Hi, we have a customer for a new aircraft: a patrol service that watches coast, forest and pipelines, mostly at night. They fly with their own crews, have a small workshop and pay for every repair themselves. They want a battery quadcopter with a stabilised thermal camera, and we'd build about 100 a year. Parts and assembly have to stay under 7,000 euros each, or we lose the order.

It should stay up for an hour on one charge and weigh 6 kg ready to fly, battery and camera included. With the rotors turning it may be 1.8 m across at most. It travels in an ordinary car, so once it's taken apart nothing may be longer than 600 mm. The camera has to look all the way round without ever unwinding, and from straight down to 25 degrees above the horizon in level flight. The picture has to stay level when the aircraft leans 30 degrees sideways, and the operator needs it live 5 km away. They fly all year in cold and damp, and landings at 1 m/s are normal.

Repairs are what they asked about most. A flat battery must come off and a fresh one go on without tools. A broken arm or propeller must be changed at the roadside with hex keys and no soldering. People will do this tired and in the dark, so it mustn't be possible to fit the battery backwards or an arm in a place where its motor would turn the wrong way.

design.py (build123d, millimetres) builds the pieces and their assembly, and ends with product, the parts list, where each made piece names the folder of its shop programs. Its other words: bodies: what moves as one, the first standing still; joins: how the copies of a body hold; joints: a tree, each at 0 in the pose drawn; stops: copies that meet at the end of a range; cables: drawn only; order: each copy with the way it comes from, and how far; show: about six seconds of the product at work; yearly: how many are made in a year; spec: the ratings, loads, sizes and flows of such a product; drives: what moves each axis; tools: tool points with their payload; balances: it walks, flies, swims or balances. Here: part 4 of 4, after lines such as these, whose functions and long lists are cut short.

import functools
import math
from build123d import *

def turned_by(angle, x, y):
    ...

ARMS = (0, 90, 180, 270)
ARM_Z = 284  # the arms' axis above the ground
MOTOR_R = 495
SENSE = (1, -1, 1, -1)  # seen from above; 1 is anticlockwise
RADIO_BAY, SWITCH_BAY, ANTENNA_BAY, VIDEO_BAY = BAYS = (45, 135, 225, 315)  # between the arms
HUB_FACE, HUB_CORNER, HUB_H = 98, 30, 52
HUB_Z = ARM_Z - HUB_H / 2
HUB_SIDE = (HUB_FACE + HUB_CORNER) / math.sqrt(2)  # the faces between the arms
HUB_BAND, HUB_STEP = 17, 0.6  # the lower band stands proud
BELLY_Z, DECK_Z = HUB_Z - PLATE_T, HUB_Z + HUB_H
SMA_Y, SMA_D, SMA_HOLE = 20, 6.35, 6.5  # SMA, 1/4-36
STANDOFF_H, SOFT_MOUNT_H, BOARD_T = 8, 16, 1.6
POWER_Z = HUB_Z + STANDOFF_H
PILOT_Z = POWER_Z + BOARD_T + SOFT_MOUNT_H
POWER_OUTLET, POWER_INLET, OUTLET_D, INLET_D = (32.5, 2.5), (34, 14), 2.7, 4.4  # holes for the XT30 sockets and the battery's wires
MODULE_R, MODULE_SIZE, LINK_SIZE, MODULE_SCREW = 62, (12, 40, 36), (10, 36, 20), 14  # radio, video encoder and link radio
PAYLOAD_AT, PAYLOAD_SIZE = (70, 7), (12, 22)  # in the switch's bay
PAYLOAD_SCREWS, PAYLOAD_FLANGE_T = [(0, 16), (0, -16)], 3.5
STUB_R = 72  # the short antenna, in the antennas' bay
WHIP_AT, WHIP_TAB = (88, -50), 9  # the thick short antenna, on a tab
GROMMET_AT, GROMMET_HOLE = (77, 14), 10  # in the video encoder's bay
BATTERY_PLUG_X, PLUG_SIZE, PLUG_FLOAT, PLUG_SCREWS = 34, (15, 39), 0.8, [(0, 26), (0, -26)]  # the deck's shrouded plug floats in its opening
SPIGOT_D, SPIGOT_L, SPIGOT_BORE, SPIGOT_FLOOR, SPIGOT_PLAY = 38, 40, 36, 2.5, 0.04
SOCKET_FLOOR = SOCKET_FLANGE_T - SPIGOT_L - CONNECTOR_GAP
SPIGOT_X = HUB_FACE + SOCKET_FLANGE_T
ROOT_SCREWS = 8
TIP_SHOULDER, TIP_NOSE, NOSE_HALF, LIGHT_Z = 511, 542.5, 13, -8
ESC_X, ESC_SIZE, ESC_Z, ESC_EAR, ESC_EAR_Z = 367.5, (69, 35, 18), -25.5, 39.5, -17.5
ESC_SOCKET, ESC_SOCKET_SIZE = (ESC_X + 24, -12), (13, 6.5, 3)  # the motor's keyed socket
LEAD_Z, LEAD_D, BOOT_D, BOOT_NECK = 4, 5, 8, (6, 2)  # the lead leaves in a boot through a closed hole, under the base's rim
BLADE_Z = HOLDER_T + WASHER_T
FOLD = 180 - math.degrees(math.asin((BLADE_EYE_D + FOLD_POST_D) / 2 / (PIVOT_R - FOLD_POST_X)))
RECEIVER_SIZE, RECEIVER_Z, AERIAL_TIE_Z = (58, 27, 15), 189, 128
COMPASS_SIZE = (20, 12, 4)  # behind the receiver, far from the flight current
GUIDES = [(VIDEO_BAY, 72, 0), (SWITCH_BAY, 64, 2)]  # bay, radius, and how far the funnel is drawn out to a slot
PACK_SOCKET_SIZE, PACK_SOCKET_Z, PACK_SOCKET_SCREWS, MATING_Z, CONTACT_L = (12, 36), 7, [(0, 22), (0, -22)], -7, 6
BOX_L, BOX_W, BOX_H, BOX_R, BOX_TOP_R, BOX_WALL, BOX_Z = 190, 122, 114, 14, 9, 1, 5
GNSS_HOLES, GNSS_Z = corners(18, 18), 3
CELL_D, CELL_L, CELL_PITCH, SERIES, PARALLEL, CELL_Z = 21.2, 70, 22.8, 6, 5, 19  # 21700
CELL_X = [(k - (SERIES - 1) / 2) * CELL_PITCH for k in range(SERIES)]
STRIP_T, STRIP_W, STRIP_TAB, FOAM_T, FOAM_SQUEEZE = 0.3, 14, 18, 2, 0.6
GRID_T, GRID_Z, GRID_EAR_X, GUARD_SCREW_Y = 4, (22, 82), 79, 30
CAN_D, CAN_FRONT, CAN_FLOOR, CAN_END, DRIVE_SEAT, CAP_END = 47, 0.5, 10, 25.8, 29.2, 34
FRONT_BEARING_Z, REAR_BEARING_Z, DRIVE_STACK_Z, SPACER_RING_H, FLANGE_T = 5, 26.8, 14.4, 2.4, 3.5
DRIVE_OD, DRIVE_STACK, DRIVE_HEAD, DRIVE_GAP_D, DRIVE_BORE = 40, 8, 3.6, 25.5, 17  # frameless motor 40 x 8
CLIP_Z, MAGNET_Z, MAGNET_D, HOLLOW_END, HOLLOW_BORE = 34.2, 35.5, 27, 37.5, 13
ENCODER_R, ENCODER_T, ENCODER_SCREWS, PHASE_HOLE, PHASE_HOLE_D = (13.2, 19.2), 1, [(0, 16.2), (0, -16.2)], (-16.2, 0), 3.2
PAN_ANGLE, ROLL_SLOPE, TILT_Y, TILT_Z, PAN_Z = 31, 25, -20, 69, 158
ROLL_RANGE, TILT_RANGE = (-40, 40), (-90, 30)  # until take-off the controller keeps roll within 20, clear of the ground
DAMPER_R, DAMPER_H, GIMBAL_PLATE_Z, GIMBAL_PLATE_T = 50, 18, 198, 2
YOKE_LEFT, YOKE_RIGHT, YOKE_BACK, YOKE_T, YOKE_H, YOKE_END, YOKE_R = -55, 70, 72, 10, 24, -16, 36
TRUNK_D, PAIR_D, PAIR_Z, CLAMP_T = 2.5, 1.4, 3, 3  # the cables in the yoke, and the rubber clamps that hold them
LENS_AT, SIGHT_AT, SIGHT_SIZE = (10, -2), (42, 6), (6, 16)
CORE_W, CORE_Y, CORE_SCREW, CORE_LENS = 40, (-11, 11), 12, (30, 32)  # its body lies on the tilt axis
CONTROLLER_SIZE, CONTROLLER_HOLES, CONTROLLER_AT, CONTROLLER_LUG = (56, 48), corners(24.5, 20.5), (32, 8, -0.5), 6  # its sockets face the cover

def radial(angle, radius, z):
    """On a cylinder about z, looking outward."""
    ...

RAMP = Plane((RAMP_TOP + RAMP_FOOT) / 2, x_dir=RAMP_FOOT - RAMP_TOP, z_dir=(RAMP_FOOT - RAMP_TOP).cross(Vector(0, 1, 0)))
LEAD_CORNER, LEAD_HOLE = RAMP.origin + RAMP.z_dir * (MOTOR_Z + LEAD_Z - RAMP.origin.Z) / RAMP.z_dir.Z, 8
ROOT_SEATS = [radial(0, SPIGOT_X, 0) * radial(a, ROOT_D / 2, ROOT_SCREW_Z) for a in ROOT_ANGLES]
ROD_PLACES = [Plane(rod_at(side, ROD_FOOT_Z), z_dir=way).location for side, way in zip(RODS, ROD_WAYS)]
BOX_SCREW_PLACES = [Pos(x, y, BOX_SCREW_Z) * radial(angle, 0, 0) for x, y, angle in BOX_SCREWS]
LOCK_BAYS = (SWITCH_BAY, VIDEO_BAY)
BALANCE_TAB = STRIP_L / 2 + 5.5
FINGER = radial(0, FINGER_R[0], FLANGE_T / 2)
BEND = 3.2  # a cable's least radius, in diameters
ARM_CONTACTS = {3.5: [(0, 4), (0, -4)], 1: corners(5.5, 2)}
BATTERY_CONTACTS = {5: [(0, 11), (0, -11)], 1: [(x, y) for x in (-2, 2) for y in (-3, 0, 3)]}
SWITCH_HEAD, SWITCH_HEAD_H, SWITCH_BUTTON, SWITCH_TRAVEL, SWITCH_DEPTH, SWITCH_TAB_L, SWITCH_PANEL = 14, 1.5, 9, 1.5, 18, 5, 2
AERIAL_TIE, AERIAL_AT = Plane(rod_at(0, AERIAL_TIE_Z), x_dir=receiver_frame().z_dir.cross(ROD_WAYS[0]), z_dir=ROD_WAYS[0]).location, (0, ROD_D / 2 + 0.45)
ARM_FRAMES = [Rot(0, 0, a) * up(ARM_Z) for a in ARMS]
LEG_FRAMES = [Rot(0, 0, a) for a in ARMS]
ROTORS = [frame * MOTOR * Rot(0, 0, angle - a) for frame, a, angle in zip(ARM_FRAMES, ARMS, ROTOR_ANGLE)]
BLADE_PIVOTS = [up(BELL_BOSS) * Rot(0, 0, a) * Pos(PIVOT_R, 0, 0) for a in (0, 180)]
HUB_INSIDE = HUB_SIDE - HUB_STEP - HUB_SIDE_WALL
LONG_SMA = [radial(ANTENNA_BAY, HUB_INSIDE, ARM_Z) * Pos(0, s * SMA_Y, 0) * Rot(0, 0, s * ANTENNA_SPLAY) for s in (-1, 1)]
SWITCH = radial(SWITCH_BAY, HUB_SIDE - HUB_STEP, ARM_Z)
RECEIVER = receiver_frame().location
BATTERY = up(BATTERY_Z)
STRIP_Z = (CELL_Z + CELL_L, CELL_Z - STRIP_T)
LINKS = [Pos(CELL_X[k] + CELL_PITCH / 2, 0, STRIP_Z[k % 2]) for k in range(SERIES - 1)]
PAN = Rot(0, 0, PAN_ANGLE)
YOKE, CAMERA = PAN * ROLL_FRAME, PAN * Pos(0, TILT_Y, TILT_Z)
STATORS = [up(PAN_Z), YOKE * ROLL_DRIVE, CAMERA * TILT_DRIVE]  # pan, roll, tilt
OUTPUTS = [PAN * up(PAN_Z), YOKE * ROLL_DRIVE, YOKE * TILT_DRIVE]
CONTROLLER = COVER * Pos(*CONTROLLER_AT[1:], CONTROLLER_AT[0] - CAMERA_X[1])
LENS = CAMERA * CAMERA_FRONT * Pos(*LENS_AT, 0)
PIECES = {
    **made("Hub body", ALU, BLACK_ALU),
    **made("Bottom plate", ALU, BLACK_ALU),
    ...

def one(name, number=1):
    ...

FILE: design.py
def some(name, count, unit=0):
    """The copies that belong to one unit (an arm, a rotor, a drive), when each unit has count of them."""
    return [f"{name}-{unit * count + k + 1}" for k in range(count)]


def kit(unit, *contents):
    return [copy for name, count in contents for copy in some(name, count, unit)]


def of_sense(name, arm):
    """An arm's copy of a piece that differs between the senses of rotation."""
    return some(name if SENSE[arm] > 0 else "Clockwise " + name.lower(), 1, arm // 2)


def arm_socket(arm):
    return of_sense("Arm socket", arm)


def blades(rotor):
    return some("Anticlockwise blade" if SENSE[rotor] > 0 else "Clockwise blade", 2, rotor // 2)


def point(place, x=0, y=0, z=0):
    return [round(v, 3) for v in (place * Pos(x, y, z)).position]


def way(place, x=0, y=0, z=1):
    return [round(v, 5) for v in ((place * Pos(x, y, z)).position - place.position).normalized()]


LENSES = ["Clear lens-1", "Clear lens-2", "Clear lens-3", "Green lens-1"]
ROTOR_KIT = (("Motor bearing inner", 2), ("Magnet ring", 1), ("Motor shaft", 1), ("Motor circlip", 1), ("Holder screw", 4),
             ("Blade washer", 4), ("Friction ring", 2), ("Blade strap", 1), ("Strap screw", 2))
STATOR_KIT = (("Drive can", 1), ("Drive cap", 1), ("Lead sleeve", 1), ("Can screw", 4), ("Drive stator", 1), ("Drive winding", 1), ("Drive bearing outer", 2), ("Preload washer", 1),
              ("Drive cap screw", 2), ("Encoder board", 1), ("Encoder screw", 2))
OUTPUT_KIT = (("Hollow shaft", 1), ("Drive bearing inner", 2), ("Drive rotor", 1), ("Spacer ring", 3), ("Drive circlip", 1), ("Encoder magnet", 1))
BODIES = {
    "airframe": ["Hub body-1"],
    **{f"rotor {k + 1}": kit(k, *ROTOR_KIT) + of_sense("Motor bell", k) + of_sense("Blade holder", k) for k in range(4)},
    **{f"blade {k + 1}{letter}": [blade] for k in range(4) for letter, blade in zip("ab", blades(k))},
    "pan arm": kit(0, *OUTPUT_KIT, ("Slip ring rotor", 1), ("Pan flange screw", 4), ("Pan arm", 1), ("Pan cover", 1), ("Pan cover screw", 2), ("Rear cover", 1), ("Rear cover screw", 3))
               + kit(1, *STATOR_KIT) + some("Stop pin", 2),
    "yoke": kit(1, *OUTPUT_KIT) + kit(2, *OUTPUT_KIT) + kit(0, ("Yoke", 1), ("Yoke screw", 8), ("Yoke strip", 1), ("Pivot cap", 1), ("Idler pin", 1),
                                                           ("Idler set screw", 1), ("Idler bearing inner", 1), ("Stop finger", 2), ("Cable clamp", 2)),
    "camera": kit(2, *STATOR_KIT) + kit(0, ("Camera case", 1), ("Camera cover", 1), ("Camera cover screw", 4), ("Camera core", 1), ("Core screw", 2), ("Lens bezel", 1),
                                        ("Lens window", 1), ("Sight window", 1), ("Gimbal board", 1), ("Gimbal board screw", 4), ("Idler housing", 1), ("Idler screw", 3),
                                        ("Idler bearing outer", 1), ("Trim weight", 1)) + some("Stop pin", 2, 1),
    "arming button": ["Arming button-1"],
}


def joined(kind, firsts, seconds):
    return [[a, b, kind] for a in firsts for b in seconds]


def per_unit(units, *rows):
    return [join for k in range(units) for name, count, other, kind in rows for join in joined(kind, some(name, count, k), some(other, 1, k))]


# Machine screws in metal are set with medium thread locker
JOINS = [
    *[[f"Arm receptacle-{k + 1}", *arm_socket(k), "glue"] for k in range(4)],
    *[[f"{name}-{k + 1}", *of_sense("Motor bell", k), kind] for k in range(4) for name, kind in (("Magnet ring", "glue"), ("Motor shaft", "press"))],
    *[[spar, f"{half} arm shell-{k + 1}", "glue"] for k in range(4) for spar, half in zip(some("Arm spar", 4, k), ("Upper", "Upper", "Lower", "Lower"))],
    *[[f"Guide pin-{k + 1}", f"Battery rail-{BAYS.index(bay) + 1}", "glue"] for k, (bay, radius, slot) in enumerate(GUIDES)],
    *per_unit(4, ("Arm spar", 4, "Arm spigot", "glue"), ("Lead boot", 1, "Motor base", "glue"), ("Arm plug", 1, "Arm spigot", "glue"), ("Upper arm shell", 1, "Lower arm shell", "glue"),
              *[(name, 1, f"{half} arm shell", "glue") for name in ("Arm spigot", "Tip housing") for half in ("Upper", "Lower")],
              ("Stator core", 1, "Motor base", "glue"), ("Motor bearing outer", 2, "Motor base", "press"),
              ("Motor bearing inner", 2, "Motor shaft", "glue"),
              ("Leg rod", 3, "Leg bracket", "glue"), ("Leg rod", 3, "Leg spacer", "glue"), ("Leg rod", 3, "Foot", "glue"), ("Sole", 1, "Foot", "glue")),
    *per_unit(4, ("Tip insert", 4, "Tip housing", "press")), *per_unit(1, ("Box insert", 8, "Battery base", "press")),  # knurled, and melted in with a hot iron
    *[[lens, f"{name}-{k + 1}", "glue"] for k, lens in enumerate(LENSES) for name in ("Tip housing", "Tip lamp")],
    *per_unit(3, ("Drive stator", 1, "Drive can", "glue"), ("Drive rotor", 1, "Hollow shaft", "glue"), ("Encoder magnet", 1, "Hollow shaft", "glue"),
              ("Drive bearing inner", 2, "Hollow shaft", "glue"), ("Lead sleeve", 1, "Drive cap", "glue")),
    *[[f"Drive bearing outer-{2 * k + 1}", f"Drive can-{k + 1}", "press"] for k in range(3)],
    *[[f"Drive bearing outer-{2 * k + 2}", f"Drive cap-{k + 1}", "glue"] for k in range(3)],  # retaining compound, which sets under the washer's preload
    *[join for k in range(2) for name, count, other in (("Stop pin", 2, "Drive can"), ("Stop finger", 1, "Hollow shaft")) for join in joined("glue", some(name, count, k), some(other, 1, k + 1))],
    ["Payload plug-1", "Payload socket-1", "press"],  # held by the connector's own latch
    ["Link antenna rod-1", "Link antenna base-1", "glue"],  # sold as one piece
    *per_unit(1, ("Slip ring rotor", 1, "Hollow shaft", "glue"), ("Yoke strip", 1, "Yoke", "glue"), ("Pivot cap", 1, "Yoke", "glue")),  # soft silicone, which peels off for repairs
    *per_unit(1, ("Cable clamp", 2, "Yoke", "press"), ("Idler bearing outer", 1, "Idler housing", "press"),
              ("Lens bezel", 1, "Camera case", "glue"), ("Lens window", 1, "Lens bezel", "glue"), ("Sight window", 1, "Camera case", "glue"),
              ("Trim weight", 1, "Camera case", "glue"), ("Compass", 1, "Receiver", "glue"), ("Aerial tie", 1, "Leg rod", "tie")),
    *joined("tie", ["Upper tie-1", "Lower tie-1"], ["Receiver-1", "Leg rod-1", "Leg rod-2"]),
    *joined("glue", some("Cell", SERIES * PARALLEL), some("Cell holder", 2)), *per_unit(SERIES, ("Cell", PARALLEL, "Cell insulator", "glue")),
    *[join for k in range(SERIES - 1) for join in joined("weld", some("Link strip", 1, k), some("Cell", PARALLEL, k) + some("Cell", PARALLEL, k + 1))],
    *joined("weld", one("Terminal strip"), some("Cell", PARALLEL)), *joined("weld", one("Terminal strip", 2), some("Cell", PARALLEL, SERIES - 1)),
    ["Foam pad-1", "Battery base-1", "glue"], *joined("glue", ["Foam pad-2"], some("Link strip", SERIES - 1)[0::2]),
]

FOLD_RANGE = (-round(FOLD, 1), round(FOLD, 1))
JOINTS = [
    *[{"name": f"rotor {k + 1}", "type": "hinge", "on": "airframe", "moves": f"rotor {k + 1}", "at": point(ROTORS[k]), "axis": [0, 0, SENSE[k]]} for k in range(4)],
    *[{"name": f"fold {k + 1}{letter}", "type": "hinge", "on": f"rotor {k + 1}", "moves": f"blade {k + 1}{letter}", "at": point(ROTORS[k] * BLADE_PIVOTS[j], z=BLADE_Z),
       "axis": [0, 0, SENSE[k]], "range": list(FOLD_RANGE), "holds_by": [some("Friction ring", 2, k)[j], blades(k)[j]]} for k in range(4) for j, letter in enumerate("ab")],
    {"name": "pan", "type": "hinge", "on": "airframe", "moves": "pan arm", "at": [0, 0, PAN_Z], "axis": [0, 0, 1]},
    {"name": "roll", "type": "hinge", "on": "pan arm", "moves": "yoke", "at": point(OUTPUTS[1]), "axis": way(OUTPUTS[1]), "range": list(ROLL_RANGE)},
    {"name": "tilt", "type": "hinge", "on": "yoke", "moves": "camera", "at": point(CAMERA), "axis": way(CAMERA, -1, 0, 0), "range": list(TILT_RANGE)},
    {"name": "arming", "type": "slide", "on": "airframe", "moves": "arming button", "at": point(SWITCH), "axis": way(SWITCH, z=-1), "range": [0, SWITCH_TRAVEL]},
]
STOPS = [{"joint": f"fold {k + 1}{letter}", "at": angle, "between": [blades(k)[j], *of_sense("Blade holder", k)]} for k in range(4) for j, letter in enumerate("ab") for angle in FOLD_RANGE]
# A rotor hovers at 2,500 rpm with 17 N and 0.43 N m; at 3,550 rpm it gives 33 N for 0.86 N m, and the four draw the cells' 75 A
# A gimbal motor takes 0.9 A for its rated torque, and 2.4 A at 20 V for its peak
DRIVES = [
    *[{"joint": f"rotor {k + 1}", "by": [f"Stator core-{k + 1}", f"Magnet ring-{k + 1}"], "rated": 0.6, "peak": 1.0, "speed": 3550 * 6} for k in range(4)],
    *[{"joint": name, "by": [f"Drive stator-{k + 1}", f"Drive rotor-{k + 1}"], "rated": 0.1, "peak": 0.28, "speed": 120} for k, name in enumerate(("pan", "roll", "tilt"))],
]

# ---------------------------------------------------------------- order of assembly

ABOVE, BELOW = [0, 0, 1], [0, 0, -1]


def put(names, side=None, travel=None, **more):
    return {"put": [names] if isinstance(names, str) else list(names), **({"from": side, "travel": travel} if side else {}), **more}


def group(name, steps, side=None, travel=None, **more):
    return [{"group": name, "steps": steps}, put("@" + name, side, travel, **more)]


def bearing(name, number):
    return [f"{name} outer-{number}", f"{name} inner-{number}"]


def hub_steps():
    steps = [put("Hub body-1")]
    for k, frame in enumerate(ARM_FRAMES):
        out = way(frame, 1, 0, 0)
        steps += [put(arm_socket(k), out, 50), put(some("Socket screw", 4, k), out, 15), put(some("Arm receptacle", 1, k), out, 60)]
    return steps + [put(some("Antenna socket", 2), way(LONG_SMA[0], z=-1), 15), put(some("Antenna nut", 2), way(LONG_SMA[0]), 15),
                    put(["Arming switch-1", "Arming button-1"], way(SWITCH), 25), put("Switch nut-1", path=[[26 * v for v in way(SWITCH, z=-1)], [0, 0, 45]])]


def floor_steps():
    return [put("Bottom plate-1"), put(some("Standoff", 4), ABOVE, 15), put(some("Standoff screw", 4), BELOW, 10), put(["Radio-1", "Video encoder-1", "Link radio-1"], ABOVE, 15),
            put(some("Module screw", 6), BELOW, 10), put(["Payload socket-1", "Antenna socket-3"], ABOVE, 20), put(some("Payload socket screw", 2), BELOW, 10),
            put("Antenna nut-3", BELOW, 15), put("Grommet-1", ABOVE, 10),
            put("Link antenna screw-1", ABOVE, 10), put(["Link antenna base-1", "Link antenna rod-1"], BELOW, 15), put("Power board-1", ABOVE, 40), put(some("Soft mount", 4), ABOVE, 30),
            put("Autopilot board-1", ABOVE, 20), put(some("Autopilot screw", 4), ABOVE, 10)]


def leg_steps(k):
    rods, ways = some("Leg rod", 3, k), [way(LEG_FRAMES[k] * place) for place in ROD_PLACES]
    return [put(some("Foot", 1, k)), put(some("Sole", 1, k), BELOW, 10), put(rods[0], ways[0], 20), put(some("Leg spacer", 1, k), ways[0], 180), put(some("Leg bracket", 1, k), ways[0], 30),
            put(rods[1], ways[1], 310), put(rods[2], ways[2], 310)]


def drive_steps(k):
    back, front = way(STATORS[k]), way(STATORS[k], z=-1)
    spacers = some("Spacer ring", 3, k)
    pins, shaft = [], [put(some("Hollow shaft", 1, k), front, 45)]
    if k:  # pan is endless
        pins = [put(some("Stop pin", 2, k - 1), front, 15)]
        shaft = group(f"shaft {k + 1}", [put(some("Hollow shaft", 1, k)), put(some("Stop finger", 1, k - 1), way(OUTPUTS[k] * FINGER), 10)], front, 45)
    return [put(some("Drive can", 1, k)), *pins, put(bearing("Drive bearing", 2 * k + 1), back, 30), put(kit(k, ("Drive stator", 1), ("Drive winding", 1)), back, 25),
            *shaft, put(spacers[0], back, 35), put(some("Drive rotor", 1, k), back, 30), put(spacers[1], back, 20),
            put(bearing("Drive bearing", 2 * k + 2), back, 15), put(some("Preload washer", 1, k), back, 10), put(some("Drive cap", 1, k), back, 15),
            put(some("Drive cap screw", 2, k), back, 12), put(some("Lead sleeve", 1, k), back, 12), put(spacers[2], back, 10),
            put(some("Drive circlip", 1, k), back, 8), put(some("Encoder board", 1, k), back, 10), put(some("Encoder screw", 2, k), back, 10), put(some("Encoder magnet", 1, k), back, 6)]


def gimbal_steps():
    right, left, ahead, back, forward = way(CAMERA, 1, 0, 0), way(CAMERA, -1, 0, 0), way(LENS), way(OUTPUTS[1]), way(OUTPUTS[1], z=-1)
    under = way(YOKE, z=-1)
    cover = [put("Camera cover-1"), put("Idler housing-1", right, 10), put(some("Idler screw", 3), left, 15), put(bearing("Idler bearing", 1), right, 10)]
    camera = [put("Camera case-1"), *group("tilt drive", drive_steps(2), left, 35), put(some("Can screw", 4, 2), right, 90), put("Camera core-1", right, 70),
              put(some("Core screw", 2), BELOW, 25), put(["Lens bezel-1", "Sight window-1"], ahead, 10), put("Lens window-1", ahead, 10),
              put("Trim weight-1", right, 45), put("Gimbal board-1", right, 25), put(some("Gimbal board screw", 4), right, 30)]
    aside = [1.8 * v for v in right]
    yoke = [put("Yoke-1"), *group("roll drive", drive_steps(1), back, 10), put(some("Yoke screw", 4), forward, 20),
            *group("camera", camera, path=[aside, [80 * v for v in forward]]), put(some("Yoke screw", 4, 1), left, 20)]
    # The trunk is drawn to the pan arm's rear opening before the pan cover goes on. With the yoke hung, it goes on through both shafts and the open channel
    # and is plugged into the gimbal board; only then are the yoke and the camera closed. The idler pin lines the cover up before its screws go in.
    closing = [put(some("Cable clamp", 2), under, 25), put("Yoke strip-1", under, 40), put("Pivot cap-1", left, 15),
               *group("camera side", cover, path=[[2 * v for v in right], [100 * v for v in ahead]]), put("Idler pin-1", right, 25), put("Idler set screw-1", under, 12),
               put(some("Camera cover screw", 4), right, 12)]
    return [put("Pan housing-1"), *group("pan drive", drive_steps(0), BELOW, 30), put(some("Can screw", 4), ABOVE, 20), put("Gimbal plate-1", ABOVE, 10),
            put(some("Pan housing screw", 4), ABOVE, 10), put(some("Pan grommet", 2), ABOVE, 10),
            put(["Slip ring-1", "Slip ring rotor-1"], ABOVE, 35), put(some("Slip ring screw", 2), ABOVE, 10),
            put(some("Damper", 4), ABOVE, 10), put(some("Damper screw", 4), BELOW, 10), put(some("Damper post", 4), ABOVE, 10), put("Pan arm-1", BELOW, 20),
            put(some("Pan flange screw", 4), BELOW, 15), put("Pan cover-1", BELOW, 10), put(some("Pan cover screw", 2), BELOW, 10),
            *group("yoke", yoke, forward, 30), put(some("Can screw", 4, 1), back, 25), *closing,
            put("Rear cover-1", back, 10), put(some("Rear cover screw", 3), back, 10)]


def arm_steps(k):
    out, inward = way(ARM_FRAMES[k], 1, 0, 0), way(ARM_FRAMES[k], -1, 0, 0)
    own = lambda name, count=1: some(name, count, k)
    bell = [put(of_sense("Motor bell", k)), put(own("Magnet ring"), BELOW, 10), put(own("Motor shaft"), ABOVE, 45)]
    motor = [put(own("Motor base")), put(bearing("Motor bearing", 2 * k + 1), BELOW, 10), put(bearing("Motor bearing", 2 * k + 2), ABOVE, 10),
             put(own("Stator core") + own("Stator winding"), ABOVE, 25), *group(f"bell {k + 1}", bell, ABOVE, 30), put(own("Motor circlip"), BELOW, 6), put(own("Lead boot"), inward, 10),
             put(own("Motor mount"), BELOW, 10), put(own("Motor screw", 4), BELOW, 25)]
    controller = [put(own("Controller frame")), put(own("Speed controller"), ABOVE, 25), put(own("Controller screw", 2), ABOVE, 15)]
    tip = [put(own("Tip housing")), put(own("Tip insert", 4), ABOVE, 10), *group(f"light {k + 1}", [put(LENSES[k]), put(own("Tip lamp"), inward, 12)], out, 18)]
    # The lead's three contacts pass the grommet one by one and click into their keyed plug, which is mated through the hatch before the controller goes in
    return [put(own("Arm spigot")), put(own("Key pin", 2), inward, 10), put(own("Arm plug"), inward, 30), put(own("Arm spar", 4), out, 20),
            put(own("Lower arm shell"), BELOW, 30), put(own("Upper arm shell"), ABOVE, 30),
            *[put(screw, way(ARM_FRAMES[k] * seat), 10) for seat, screw in zip(ROOT_SEATS, own("Root screw", ROOT_SCREWS))],
            put(own("Lead grommet"), way(ARM_FRAMES[k] * RAMP.location), 10), *group(f"tip {k + 1}", tip, out, 15),
            *group(f"motor {k + 1}", motor, ABOVE, 10), put(own("Mount screw", 4), ABOVE, 15),
            *group(f"controller {k + 1}", controller, BELOW, 30), put(own("Frame screw", 2), BELOW, 15)]


def battery_steps():
    links, papers = some("Link strip", SERIES - 1), some("Cell insulator", SERIES)
    block = [put("Cell holder-1"), put(some("Cell", SERIES * PARALLEL), ABOVE, 15), put("Cell holder-2", ABOVE, 15), put(papers[1::2], ABOVE, 10), put(papers[0::2], BELOW, 10),
             put(links[0::2], ABOVE, 10), put(links[1::2] + some("Terminal strip", 2), BELOW, 10), put("Foam pad-2", ABOVE, 10)]
    cap = [put("Box cap-1"), put("Satellite receiver-1", BELOW, 15), put(some("Satellite receiver screw", 4), BELOW, 10)]
    sideways = lambda name, travel: [put(f"{name}-{j + 1}", way(place), travel) for j, place in enumerate(BOX_SCREW_PLACES)]
    return [put("Battery base-1"), *sideways("Box insert", 8), put("Battery socket-1", ABOVE, 30), put(some("Battery socket screw", 2), ABOVE, 20), put("Foam pad-1", ABOVE, 10),
            *group("cell block", block, ABOVE, 15), put(some("Cell holder screw", 4), ABOVE, 75), put("Protection board-1", ABOVE, 15), put(some("Protection board screw", 2), ABOVE, 15),
            put("Battery box-1", ABOVE, 100), *sideways("Box screw", 10), *group("cap", cap, ABOVE, 10), put(some("Cap screw", 4), ABOVE, 10)]


def propeller_steps(k):
    washers = some("Blade washer", 4, k)
    hub = [put(of_sense("Blade holder", k)), put(washers[:2], ABOVE, 10), put(blades(k), ABOVE, 20), put(some("Friction ring", 2, k), ABOVE, 10), put(washers[2:], ABOVE, 10),
           put(some("Blade strap", 1, k), ABOVE, 10), put(some("Strap screw", 2, k), ABOVE, 15)]
    return [*group(f"propeller {k + 1}", hub, ABOVE, 10), put(some("Holder screw", 4, k), ABOVE, 25)]


# The battery plug is soldered to the power board on the bench; its leads' loops let it be screwed to the lifted deck
DECK_STEPS = [put("Deck-1"), put(some("Battery rail", 4), ABOVE, 10), put(some("Rail screw", 8), BELOW, 12), put(some("Guide pin", 2), ABOVE, 12),
              put("Battery plug-1", BELOW, 15), put(some("Battery plug screw", 2), ABOVE, 10)]
ORDER = [
    *hub_steps(), *group("floor", floor_steps(), BELOW, 45),
    *[step for k in range(4) for step in (*group(f"leg {k + 1}", leg_steps(k), BELOW, 20), put(some("Leg screw", 2, k), BELOW, 15))],
    *group("gimbal", gimbal_steps(), BELOW, 20), put(some("Post screw", 4), ABOVE, 55), put("Payload plug-1", BELOW, 10),
    *group("deck", DECK_STEPS, ABOVE, 15), put(some("Deck screw", 8), ABOVE, 15),
    *[step for k in range(4) for step in (*group(f"arm {k + 1}", arm_steps(k), way(ARM_FRAMES[k], 1, 0, 0), 65), put(some("Arm lock screw", 1, k), ABOVE, 15))],
    put(some("Long antenna", 2), way(LONG_SMA[0]), 10), put("Stub antenna-1", BELOW, 10),
    *group("receiver", [put("Receiver-1"), put("Compass-1", way(RECEIVER, z=-1), 10)], way(RECEIVER), 15), put(["Upper tie-1", "Lower tie-1", "Aerial tie-1"], in_place="tied"),
    *group("battery", battery_steps(), ABOVE, 20), *[put(f"Battery lock screw-{j + 1}", way(radial(a, 0, 0)), 20) for j, a in enumerate(LOCK_BAYS)],
    *[step for k in range(4) for step in propeller_steps(k)],
]

# ---------------------------------------------------------------- cables
#   21.6 V, 27 A in hover and 75 A for seconds: 30 cells (6S5P, 648 Wh) > protection board and its fuse, in the minus lead > battery socket and plug > shunt on the power board
#   21.6 V, switched: shunt > three MOSFETs side by side on the power board > the drives' bus
#     4 x 18 A, held to that by the controllers: bus > XT30 plugs > arm receptacles and plugs > four 40 A speed controllers > sleeved three-phase leads > rotor motors; each controller feeds its tip lamp
#     0.5 A in use, 3 A with one axis at its peak: bus > 4 A fuse > payload plug and slip ring, two contacts a pole > gimbal board
#   12 V, 3 A: converter on the power board > a 1 A fuse each > radio, video encoder
#   5 V, 3 A: converter on the power board > autopilot > a resettable fuse each > satellite receiver (through the battery plug), radio-control receiver with the compass, link radio
#   3.3 V is made on the autopilot and the gimbal board
# Signals: autopilot > each speed controller (throttle), radio, link radio, gimbal board; shunt and compass > autopilot
# The battery plug's six signals: 5 V, ground, the satellite receiver's two, and the protection board's SMBus pair (cell voltages, temperature, warnings)
# Gimbal: the gimbal board's three drivers, each limited to 2.5 A by its shunt and comparator > 3 A plugs > tilt motor directly, roll motor through the tilt and roll shafts,
#   pan motor through the slip ring on two circuits a phase; each encoder board beside its motor's lead
#   An encoder reads its 8-pole ring four times a turn; at power-up the phase of the motor's 7 pole pairs tells the quarter. Its bias trim is written once, on the board's SPI pads
# Video: camera core > gimbal board > slip ring > payload plug > video encoder > radio
# Antennas: the 2.4 GHz radio's two ports > the long antennas; the 868 MHz link radio's two ports > the stub and the link antenna
# Stop: the arming switch's two contacts set and clear a latch on the power board. Stop opens the MOSFETs, which cuts all seven drives, and shuts the throttle buffer,
#   whose lines are pulled low. With neither contact closed the latch keeps its state, so a bounce or a broken lead stops nothing in flight

RED, BLACK, SIGNAL, COAX = "#b3261e rubber", "black rubber", "#8b8f96 rubber", "#8a6a3c plastic"
WORLD = Location()


def route(place, *points, body="airframe"):
    """Corners of a cable's way, each (x, y, z) or (x, y, z, radius), in the frame place."""
    return [(body, (place * Pos(*p[:3])).position, p[3] if len(p) > 3 else 0) for p in points]


def cable(d, finish, *routes):
    """Straight runs with round bends at their corners."""
    way_points = [corner for part in routes for corner in part]
    runs = [(b[1] - a[1]).normalized() for a, b in zip(way_points, way_points[1:])]
    through = [(way_points[0][0], way_points[0][1], runs[0])]
    for (body, spot, radius), before, after in zip(way_points[1:], runs, runs[1:]):
        angle = math.radians(before.get_angle(after))
        reach = max(radius, BEND * d) * math.tan(angle / 2)
        if angle < 0.1:
            through.append((body, spot, (before + after).normalized()))
        else:
            middle = spot + (after - before).normalized() * reach * math.tan(angle / 4)
            through += [(body, spot - before * reach, before), (body, middle, (before + after).normalized()), (body, spot + after * reach, after)]
    through.append((way_points[-1][0], way_points[-1][1], runs[-1]))
    return {"d": d, "finish": finish, "through": [[body, [round(v, 2) for v in spot], [round(v, 3) for v in heading]] for body, spot, heading in through]}


def hop(start, end, z, place=WORLD):
    return route(place, start, (*start[:2], z), (*end[:2], z), end)


def bay(angle, radius, across, z):
    return (*turned_by(angle, radius, across), z)


SOCKET_H, LATCH_SOCKET_H, OUTLET_H = 4.3, 7, 17  # of the boards' upright sockets: JST SH, Molex CLIK-Mate, and XT30 with its plug
PILOT_SOCKETS = {"battery": (20.5, 11), "radio": (11, 20.5), "link": (-11, -20.5), "gimbal": (-20.5, 11), "power": (-20.5, -11), "receiver": (20.5, -11),
                 **{f"arm {k + 1}": turned_by(a, 20.5, 0) for k, a in enumerate(ARMS)}}
POWER_SOCKETS = {"autopilot": (-34, -15), "arming": (-34, 15), "radio": (15, 34), "video": (15, -34), "gimbal": (-14, 34)}
MOTOR_SOCKETS = {"trunk": (-22.5, 0), "roll motor": (-12, 18.5), "tilt motor": (2, 18.5)}  # on the gimbal board
SIGNAL_SOCKETS = {"core": (20.5, 9), "roll encoder": (20.5, -2.5), "tilt encoder": (20.5, -12)}
POWER_TOP, MODULE_TOP, RECEPTACLE_X = POWER_Z + BOARD_T, HUB_Z + MODULE_SIZE[2], HUB_FACE + SOCKET_FLOOR - 9
pilot = lambda name: (*PILOT_SOCKETS[name], PILOT_Z + BOARD_T + SOCKET_H)
power = lambda name, high=SOCKET_H: (*POWER_SOCKETS[name], POWER_TOP + high)
radio = lambda across: bay(RADIO_BAY, MODULE_R - 2, across, MODULE_TOP)
video = lambda across: bay(VIDEO_BAY, MODULE_R - 2, across, MODULE_TOP)
link_radio = lambda across: bay(ANTENNA_BAY, MODULE_R - 2, across, HUB_Z + LINK_SIZE[2])
payload = lambda across: bay(SWITCH_BAY, PAYLOAD_AT[0] - 3, PAYLOAD_AT[1] + across, HUB_Z + PAYLOAD_FLANGE_T)
grommet = lambda across, z: bay(VIDEO_BAY, GROMMET_AT[0], GROMMET_AT[1] + across, z)


def hub_cables():
    plug_x, loop_z, reach = BATTERY_PLUG_X - PLUG_SIZE[0] / 2, DECK_Z - 4, MODULE_R - MODULE_SIZE[0] / 2
    sma_r, switch_r = HUB_INSIDE - 8, HUB_SIDE - HUB_STEP - SWITCH_DEPTH - SWITCH_TAB_L
    end, contact = RECEIVER_SIZE[0] / 2, BATTERY_CONTACTS[5][0][1]
    return [
        *[cable(4.5, colour, route(WORLD, (POWER_INLET[0], s * POWER_INLET[1], POWER_TOP), (46, s * 17, loop_z), (46, s * 45, loop_z), (-28, s * 45, loop_z),
                                   (-28, s * contact, loop_z), (plug_x, s * contact, loop_z))) for s, colour in ((1, RED), (-1, BLACK))],
        cable(1.5, SIGNAL, route(WORLD, (plug_x, 0, loop_z), (-22, 0, loop_z), (-22, 5, 297), (*PILOT_SOCKETS["battery"], 297), pilot("battery"))),
        cable(1.5, SIGNAL, hop(power("autopilot"), pilot("power"), 295)),
        cable(1.5, SIGNAL, route(WORLD, pilot("radio"), (*PILOT_SOCKETS["radio"], 295.5), bay(RADIO_BAY, reach, 13, 290))),
        cable(1.5, SIGNAL, hop(pilot("link"), link_radio(0), 295)),
        cable(1.5, SIGNAL, hop(pilot("gimbal"), payload(7), 295)),
        cable(1.5, SIGNAL, route(WORLD, power("arming"), (*POWER_SOCKETS["arming"], ARM_Z), bay(SWITCH_BAY, switch_r - 12, 0, ARM_Z), bay(SWITCH_BAY, switch_r, 0, ARM_Z))),
        *[cable(1.5, RED, route(WORLD, power(name), (*POWER_SOCKETS[name], 280), bay(angle, reach, across, 280))) for name, angle, across in (("radio", RADIO_BAY, 13), ("video", VIDEO_BAY, -13))],
        cable(2, RED, hop(power("gimbal", LATCH_SOCKET_H), payload(-5), 281)),
        cable(1.5, SIGNAL, hop(payload(2), video(4), 302)),
        cable(1.5, SIGNAL, hop(video(17), radio(-17), 302)),
        *[cable(1.8, COAX, hop(radio(-s * 6), bay(ANTENNA_BAY, sma_r - 12, s * SMA_Y, ARM_Z), 299.9), route(WORLD, bay(ANTENNA_BAY, sma_r, s * SMA_Y, ARM_Z))) for s in (-1, 1)],
        cable(1.8, COAX, hop(link_radio(-13), bay(ANTENNA_BAY, STUB_R, 0, HUB_Z + 8), ARM_Z)),
        cable(1.8, BLACK, hop(link_radio(13), grommet(1.8, BELLY_Z - 11), 302.3), route(WORLD, (WHIP_AT[0] - 8.1, WHIP_AT[1] + 2.6, BELLY_Z - 11))),
        cable(2.8, "#e0641c plastic", hop(pilot("receiver"), grommet(-1.2, 192), 298.5), route(WORLD, (84, -36, 204)), route(RECEIVER, (end + 16, 0, 7), (end, 0, 7))),
        cable(1, SIGNAL, route(RECEIVER, (end, 0, 4.5), (end + 5, 0, 4.5), (end + 5, 0, -2), (COMPASS_SIZE[0] / 2, 0, -2))),
        cable(0.8, BLACK, route(RECEIVER, (-end, 8, 6), (-55, 14, 6, 30), (-88, 10, 7, 20), (-110, 9.5, 1))),  # the receiver's aerials lie along the rods
        cable(0.8, BLACK, route(RECEIVER, (-end, -8, 6), (-45, -8, 6, 20)), route(AERIAL_TIE, (*AERIAL_AT, 8, 20), (*AERIAL_AT, -1.5), (0, 9, -6), (0, 9, -30, 40), (0, 5, -75))),
    ]


def arm_cables(k):
    """The leads in the arm have slack, so that the speed controller can be drawn out of its hatch."""
    frame, top, plug, contact = ARM_FRAMES[k], ESC_Z + ESC_SIZE[2], SPIGOT_X - SPIGOT_L + 9, ARM_CONTACTS[3.5][0][1]
    pairs, outlet, fold = ((1, RED), (-1, BLACK)), POWER_OUTLET, 19.5
    folded = lambda y: route(frame, (plug, y, 0), (130, y, 0), (200, y, -fold), (270, y, -fold), (270, y, 0), (240, y, 0), (240, y, fold), (ESC_X - 27, y, fold), (ESC_X - 27, y, top))
    return [
        *[cable(3, colour, route(frame, (RECEPTACLE_X, s * contact, 0), (RECEPTACLE_X - 5, s * outlet[1], 15), (outlet[0], s * outlet[1], 15),
                                 (outlet[0], s * outlet[1], POWER_TOP + OUTLET_H - ARM_Z))) for s, colour in pairs],
        cable(1.2, SIGNAL, route(frame, (RECEPTACLE_X, 0, 6), (46, 0, 10), (PILOT_SOCKETS["arm 1"][0], 0, 10), (*pilot("arm 1")[:2], pilot("arm 1")[2] - ARM_Z))),
        *[cable(3, colour, folded(s * contact)) for s, colour in pairs],
        cable(1.5, SIGNAL, folded(0)),
        cable(LEAD_D, BLACK, route(frame, (MOTOR_R - 29, 0, LEAD_CORNER.Z), tuple(LEAD_CORNER), tuple(RAMP.from_local_coords((0, 0, -11))), (395, 17.5, 10), (352, 17.5, 11.5),
                                   (352, -17.5, 11.5), (*ESC_SOCKET, 11.5), (*ESC_SOCKET, top + ESC_SOCKET_SIZE[2]))),
        cable(1.5, RED, route(frame, (ESC_X + 22, 11, top), (ESC_X + 22, 11, -2), (ESC_X - 5, 11, -2), (ESC_X - 5, 1, -2), (MOTOR_R, 0, LIGHT_Z), (TIP_NOSE - 12.6, 0, LIGHT_Z))),
    ]


def battery_cables():
    tab, low, side = CELL_X[-1] + 15.5, 4.2, PACK_SOCKET_SIZE[0] / 2
    under, over = GRID_Z[1] + GRID_T, GRID_Z[1] + GRID_T + BOARD_T + 7
    return [
        cable(4.5, RED, route(BATTERY, (-tab, 8, STRIP_Z[1]), (-tab, 8, low), (BATTERY_PLUG_X - side, 8, low))),
        cable(4.5, BLACK, route(BATTERY, (tab, -8, CELL_Z), (tab, -8, under))),
        cable(4.5, BLACK, route(BATTERY, (85, -8, under), (85, -8, low), (BATTERY_PLUG_X + side, -8, low))),
        cable(1.5, SIGNAL, route(BATTERY, (84, 4, under), (84, 4, low), (BATTERY_PLUG_X + side, 4, low))),
        *[cable(1, SIGNAL, hop((link.position.X, BALANCE_TAB + 0.5, link.position.Z + STRIP_T), (GRID_EAR_X, 20 - 3 * k, over), 100, BATTERY)) for k, link in enumerate(LINKS)],
        cable(1, RED, hop((-tab, -8, CELL_Z), (GRID_EAR_X, 0, over), 100, BATTERY)),
        cable(2.5, SIGNAL, hop((0, 0, BOX_Z + BOX_H + GNSS_Z - BOARD_T - 3), (-84, -8, low), 105, BATTERY), route(BATTERY, (BATTERY_PLUG_X - side, -8, low))),
    ]


def gimbal_cables():
    ring_top, winding = GIMBAL_PLATE_Z + GIMBAL_PLATE_T + 4, DRIVE_STACK_Z + DRIVE_STACK + DRIVE_HEAD
    middle, left, behind, reader = YOKE_BACK - YOKE_T / 2, YOKE_LEFT - YOKE_T / 2, HOLLOW_END + 3.1, (-PHASE_HOLE[0], 0, CAP_END + ENCODER_T)
    plug, beside, rear = bay(SWITCH_BAY, *PAYLOAD_AT, HUB_Z - 38), YOKE_LEFT + HOLLOW_END + 3.3, CONTROLLER_AT[1] + CONTROLLER_SIZE[0] / 2 + 1.8

    def to_board(name, x, z):
        """Behind the camera core, round the board's rear edge, and into a socket on the cover's side."""
        spot, high = (MOTOR_SOCKETS[name], LATCH_SOCKET_H) if name in MOTOR_SOCKETS else (SIGNAL_SOCKETS[name], SOCKET_H)
        over = high + BOARD_T + BEND * TRUNK_D + 0.5
        return (route(CAMERA, (x, rear, z), (CONTROLLER_AT[0] + over, rear, z), body="camera")
                + route(CONTROLLER, (*spot, over), (*spot, high + BOARD_T), body="camera"))

    def through_yoke(z, name):
        """From the back of the roll shaft, along the yoke and through the tilt shaft to the gimbal board."""
        return (route(STATORS[1], (0, z, behind), body="pan arm") + route(YOKE, (0, middle, z), (left, middle, z, YOKE_R - YOKE_T / 2), (left, 0, z), body="yoke")
                + route(CAMERA, (beside, 0, z), body="camera") + to_board(name, beside, z))

    def from_tilt(start, name):
        return route(STATORS[2], start, body="camera") + route(CAMERA, (beside, 0, -start[0]), body="camera") + to_board(name, beside, -start[0])

    return [
        *[cable(2, BLACK, route(Pos(side, side, 0), plug, (*plug[:2], 211.5), (-52, 8, 211.5), (0, 0, 211.5), (0, 0, ring_top))) for side in (-0.9, 0.9)],  # supply; data and video
        cable(1.5, BLACK, hop((-3, 0, ring_top), (*PHASE_HOLE, PAN_Z + winding), ring_top + 5)),
        cable(1.2, SIGNAL, hop((3, 0, ring_top), (*reader[:2], PAN_Z + reader[2]), ring_top + 5)),
        cable(TRUNK_D, BLACK, route(PAN, (0, 0, ring_top - 32), (0, 0, 153.1), (0, 60, 153.1), body="pan arm"), through_yoke(0, "trunk")),
        cable(PAIR_D, BLACK, route(STATORS[1], (*PHASE_HOLE, winding), (*PHASE_HOLE, behind), body="pan arm"), through_yoke(PAIR_Z, "roll motor")),
        cable(PAIR_D, SIGNAL, route(STATORS[1], reader, (*reader[:2], behind), body="pan arm"), through_yoke(-PAIR_Z, "roll encoder")),
        cable(PAIR_D, BLACK, from_tilt((*PHASE_HOLE, winding), "tilt motor")),
        cable(PAIR_D, SIGNAL, from_tilt(reader, "tilt encoder")),
        cable(1.5, SIGNAL, route(CAMERA, (LENS_AT[0], CORE_Y[1], 8.5), body="camera"), to_board("core", LENS_AT[0], 8.5)),
    ]


def spin(turns):
    return {f"rotor {k + 1}": 360 * turns for k in range(4)}


product = {
    "name": "Surveillance quadcopter",
    "yearly": 100,
    "pieces": PIECES,
    "bodies": BODIES,
    "joins": JOINS,
    "joints": JOINTS,
    "stops": STOPS,
    "drives": DRIVES,
    "tools": [{"on": "Lens window-1", "at": point(LENS), "payload_kg": 0}],  # the camera is the payload
    "balances": True,
    "cables": [*hub_cables(), *[lead for k in range(4) for lead in arm_cables(k)], *battery_cables(), *gimbal_cables()],
    "order": ORDER,
    "show": [
        {"move": {**spin(2), "tilt": -35}, "seconds": 1.2},
        {"move": {**spin(6), "pan": 70, "tilt": -60}, "seconds": 1.4, "steady": True},
        {"move": {**spin(10), "pan": -70, "roll": 25, "tilt": -20}, "seconds": 1.4, "steady": True},
        {"move": {**spin(13), "pan": -20, "roll": -25, "tilt": -90}, "seconds": 1, "steady": True},
        {"move": {**spin(16), "pan": 0, "roll": 0, "tilt": 0}, "seconds": 1, "steady": True},
    ],
    "spec": {"grams": 6000, "volts": 21.6, "watts": 575, "run_hours": 1,
             "loads": [{"on": "Motor mount-1", "newtons": 33, "way": ABOVE, "at": point(ROTORS[0])}]},  # one rotor's full thrust
}
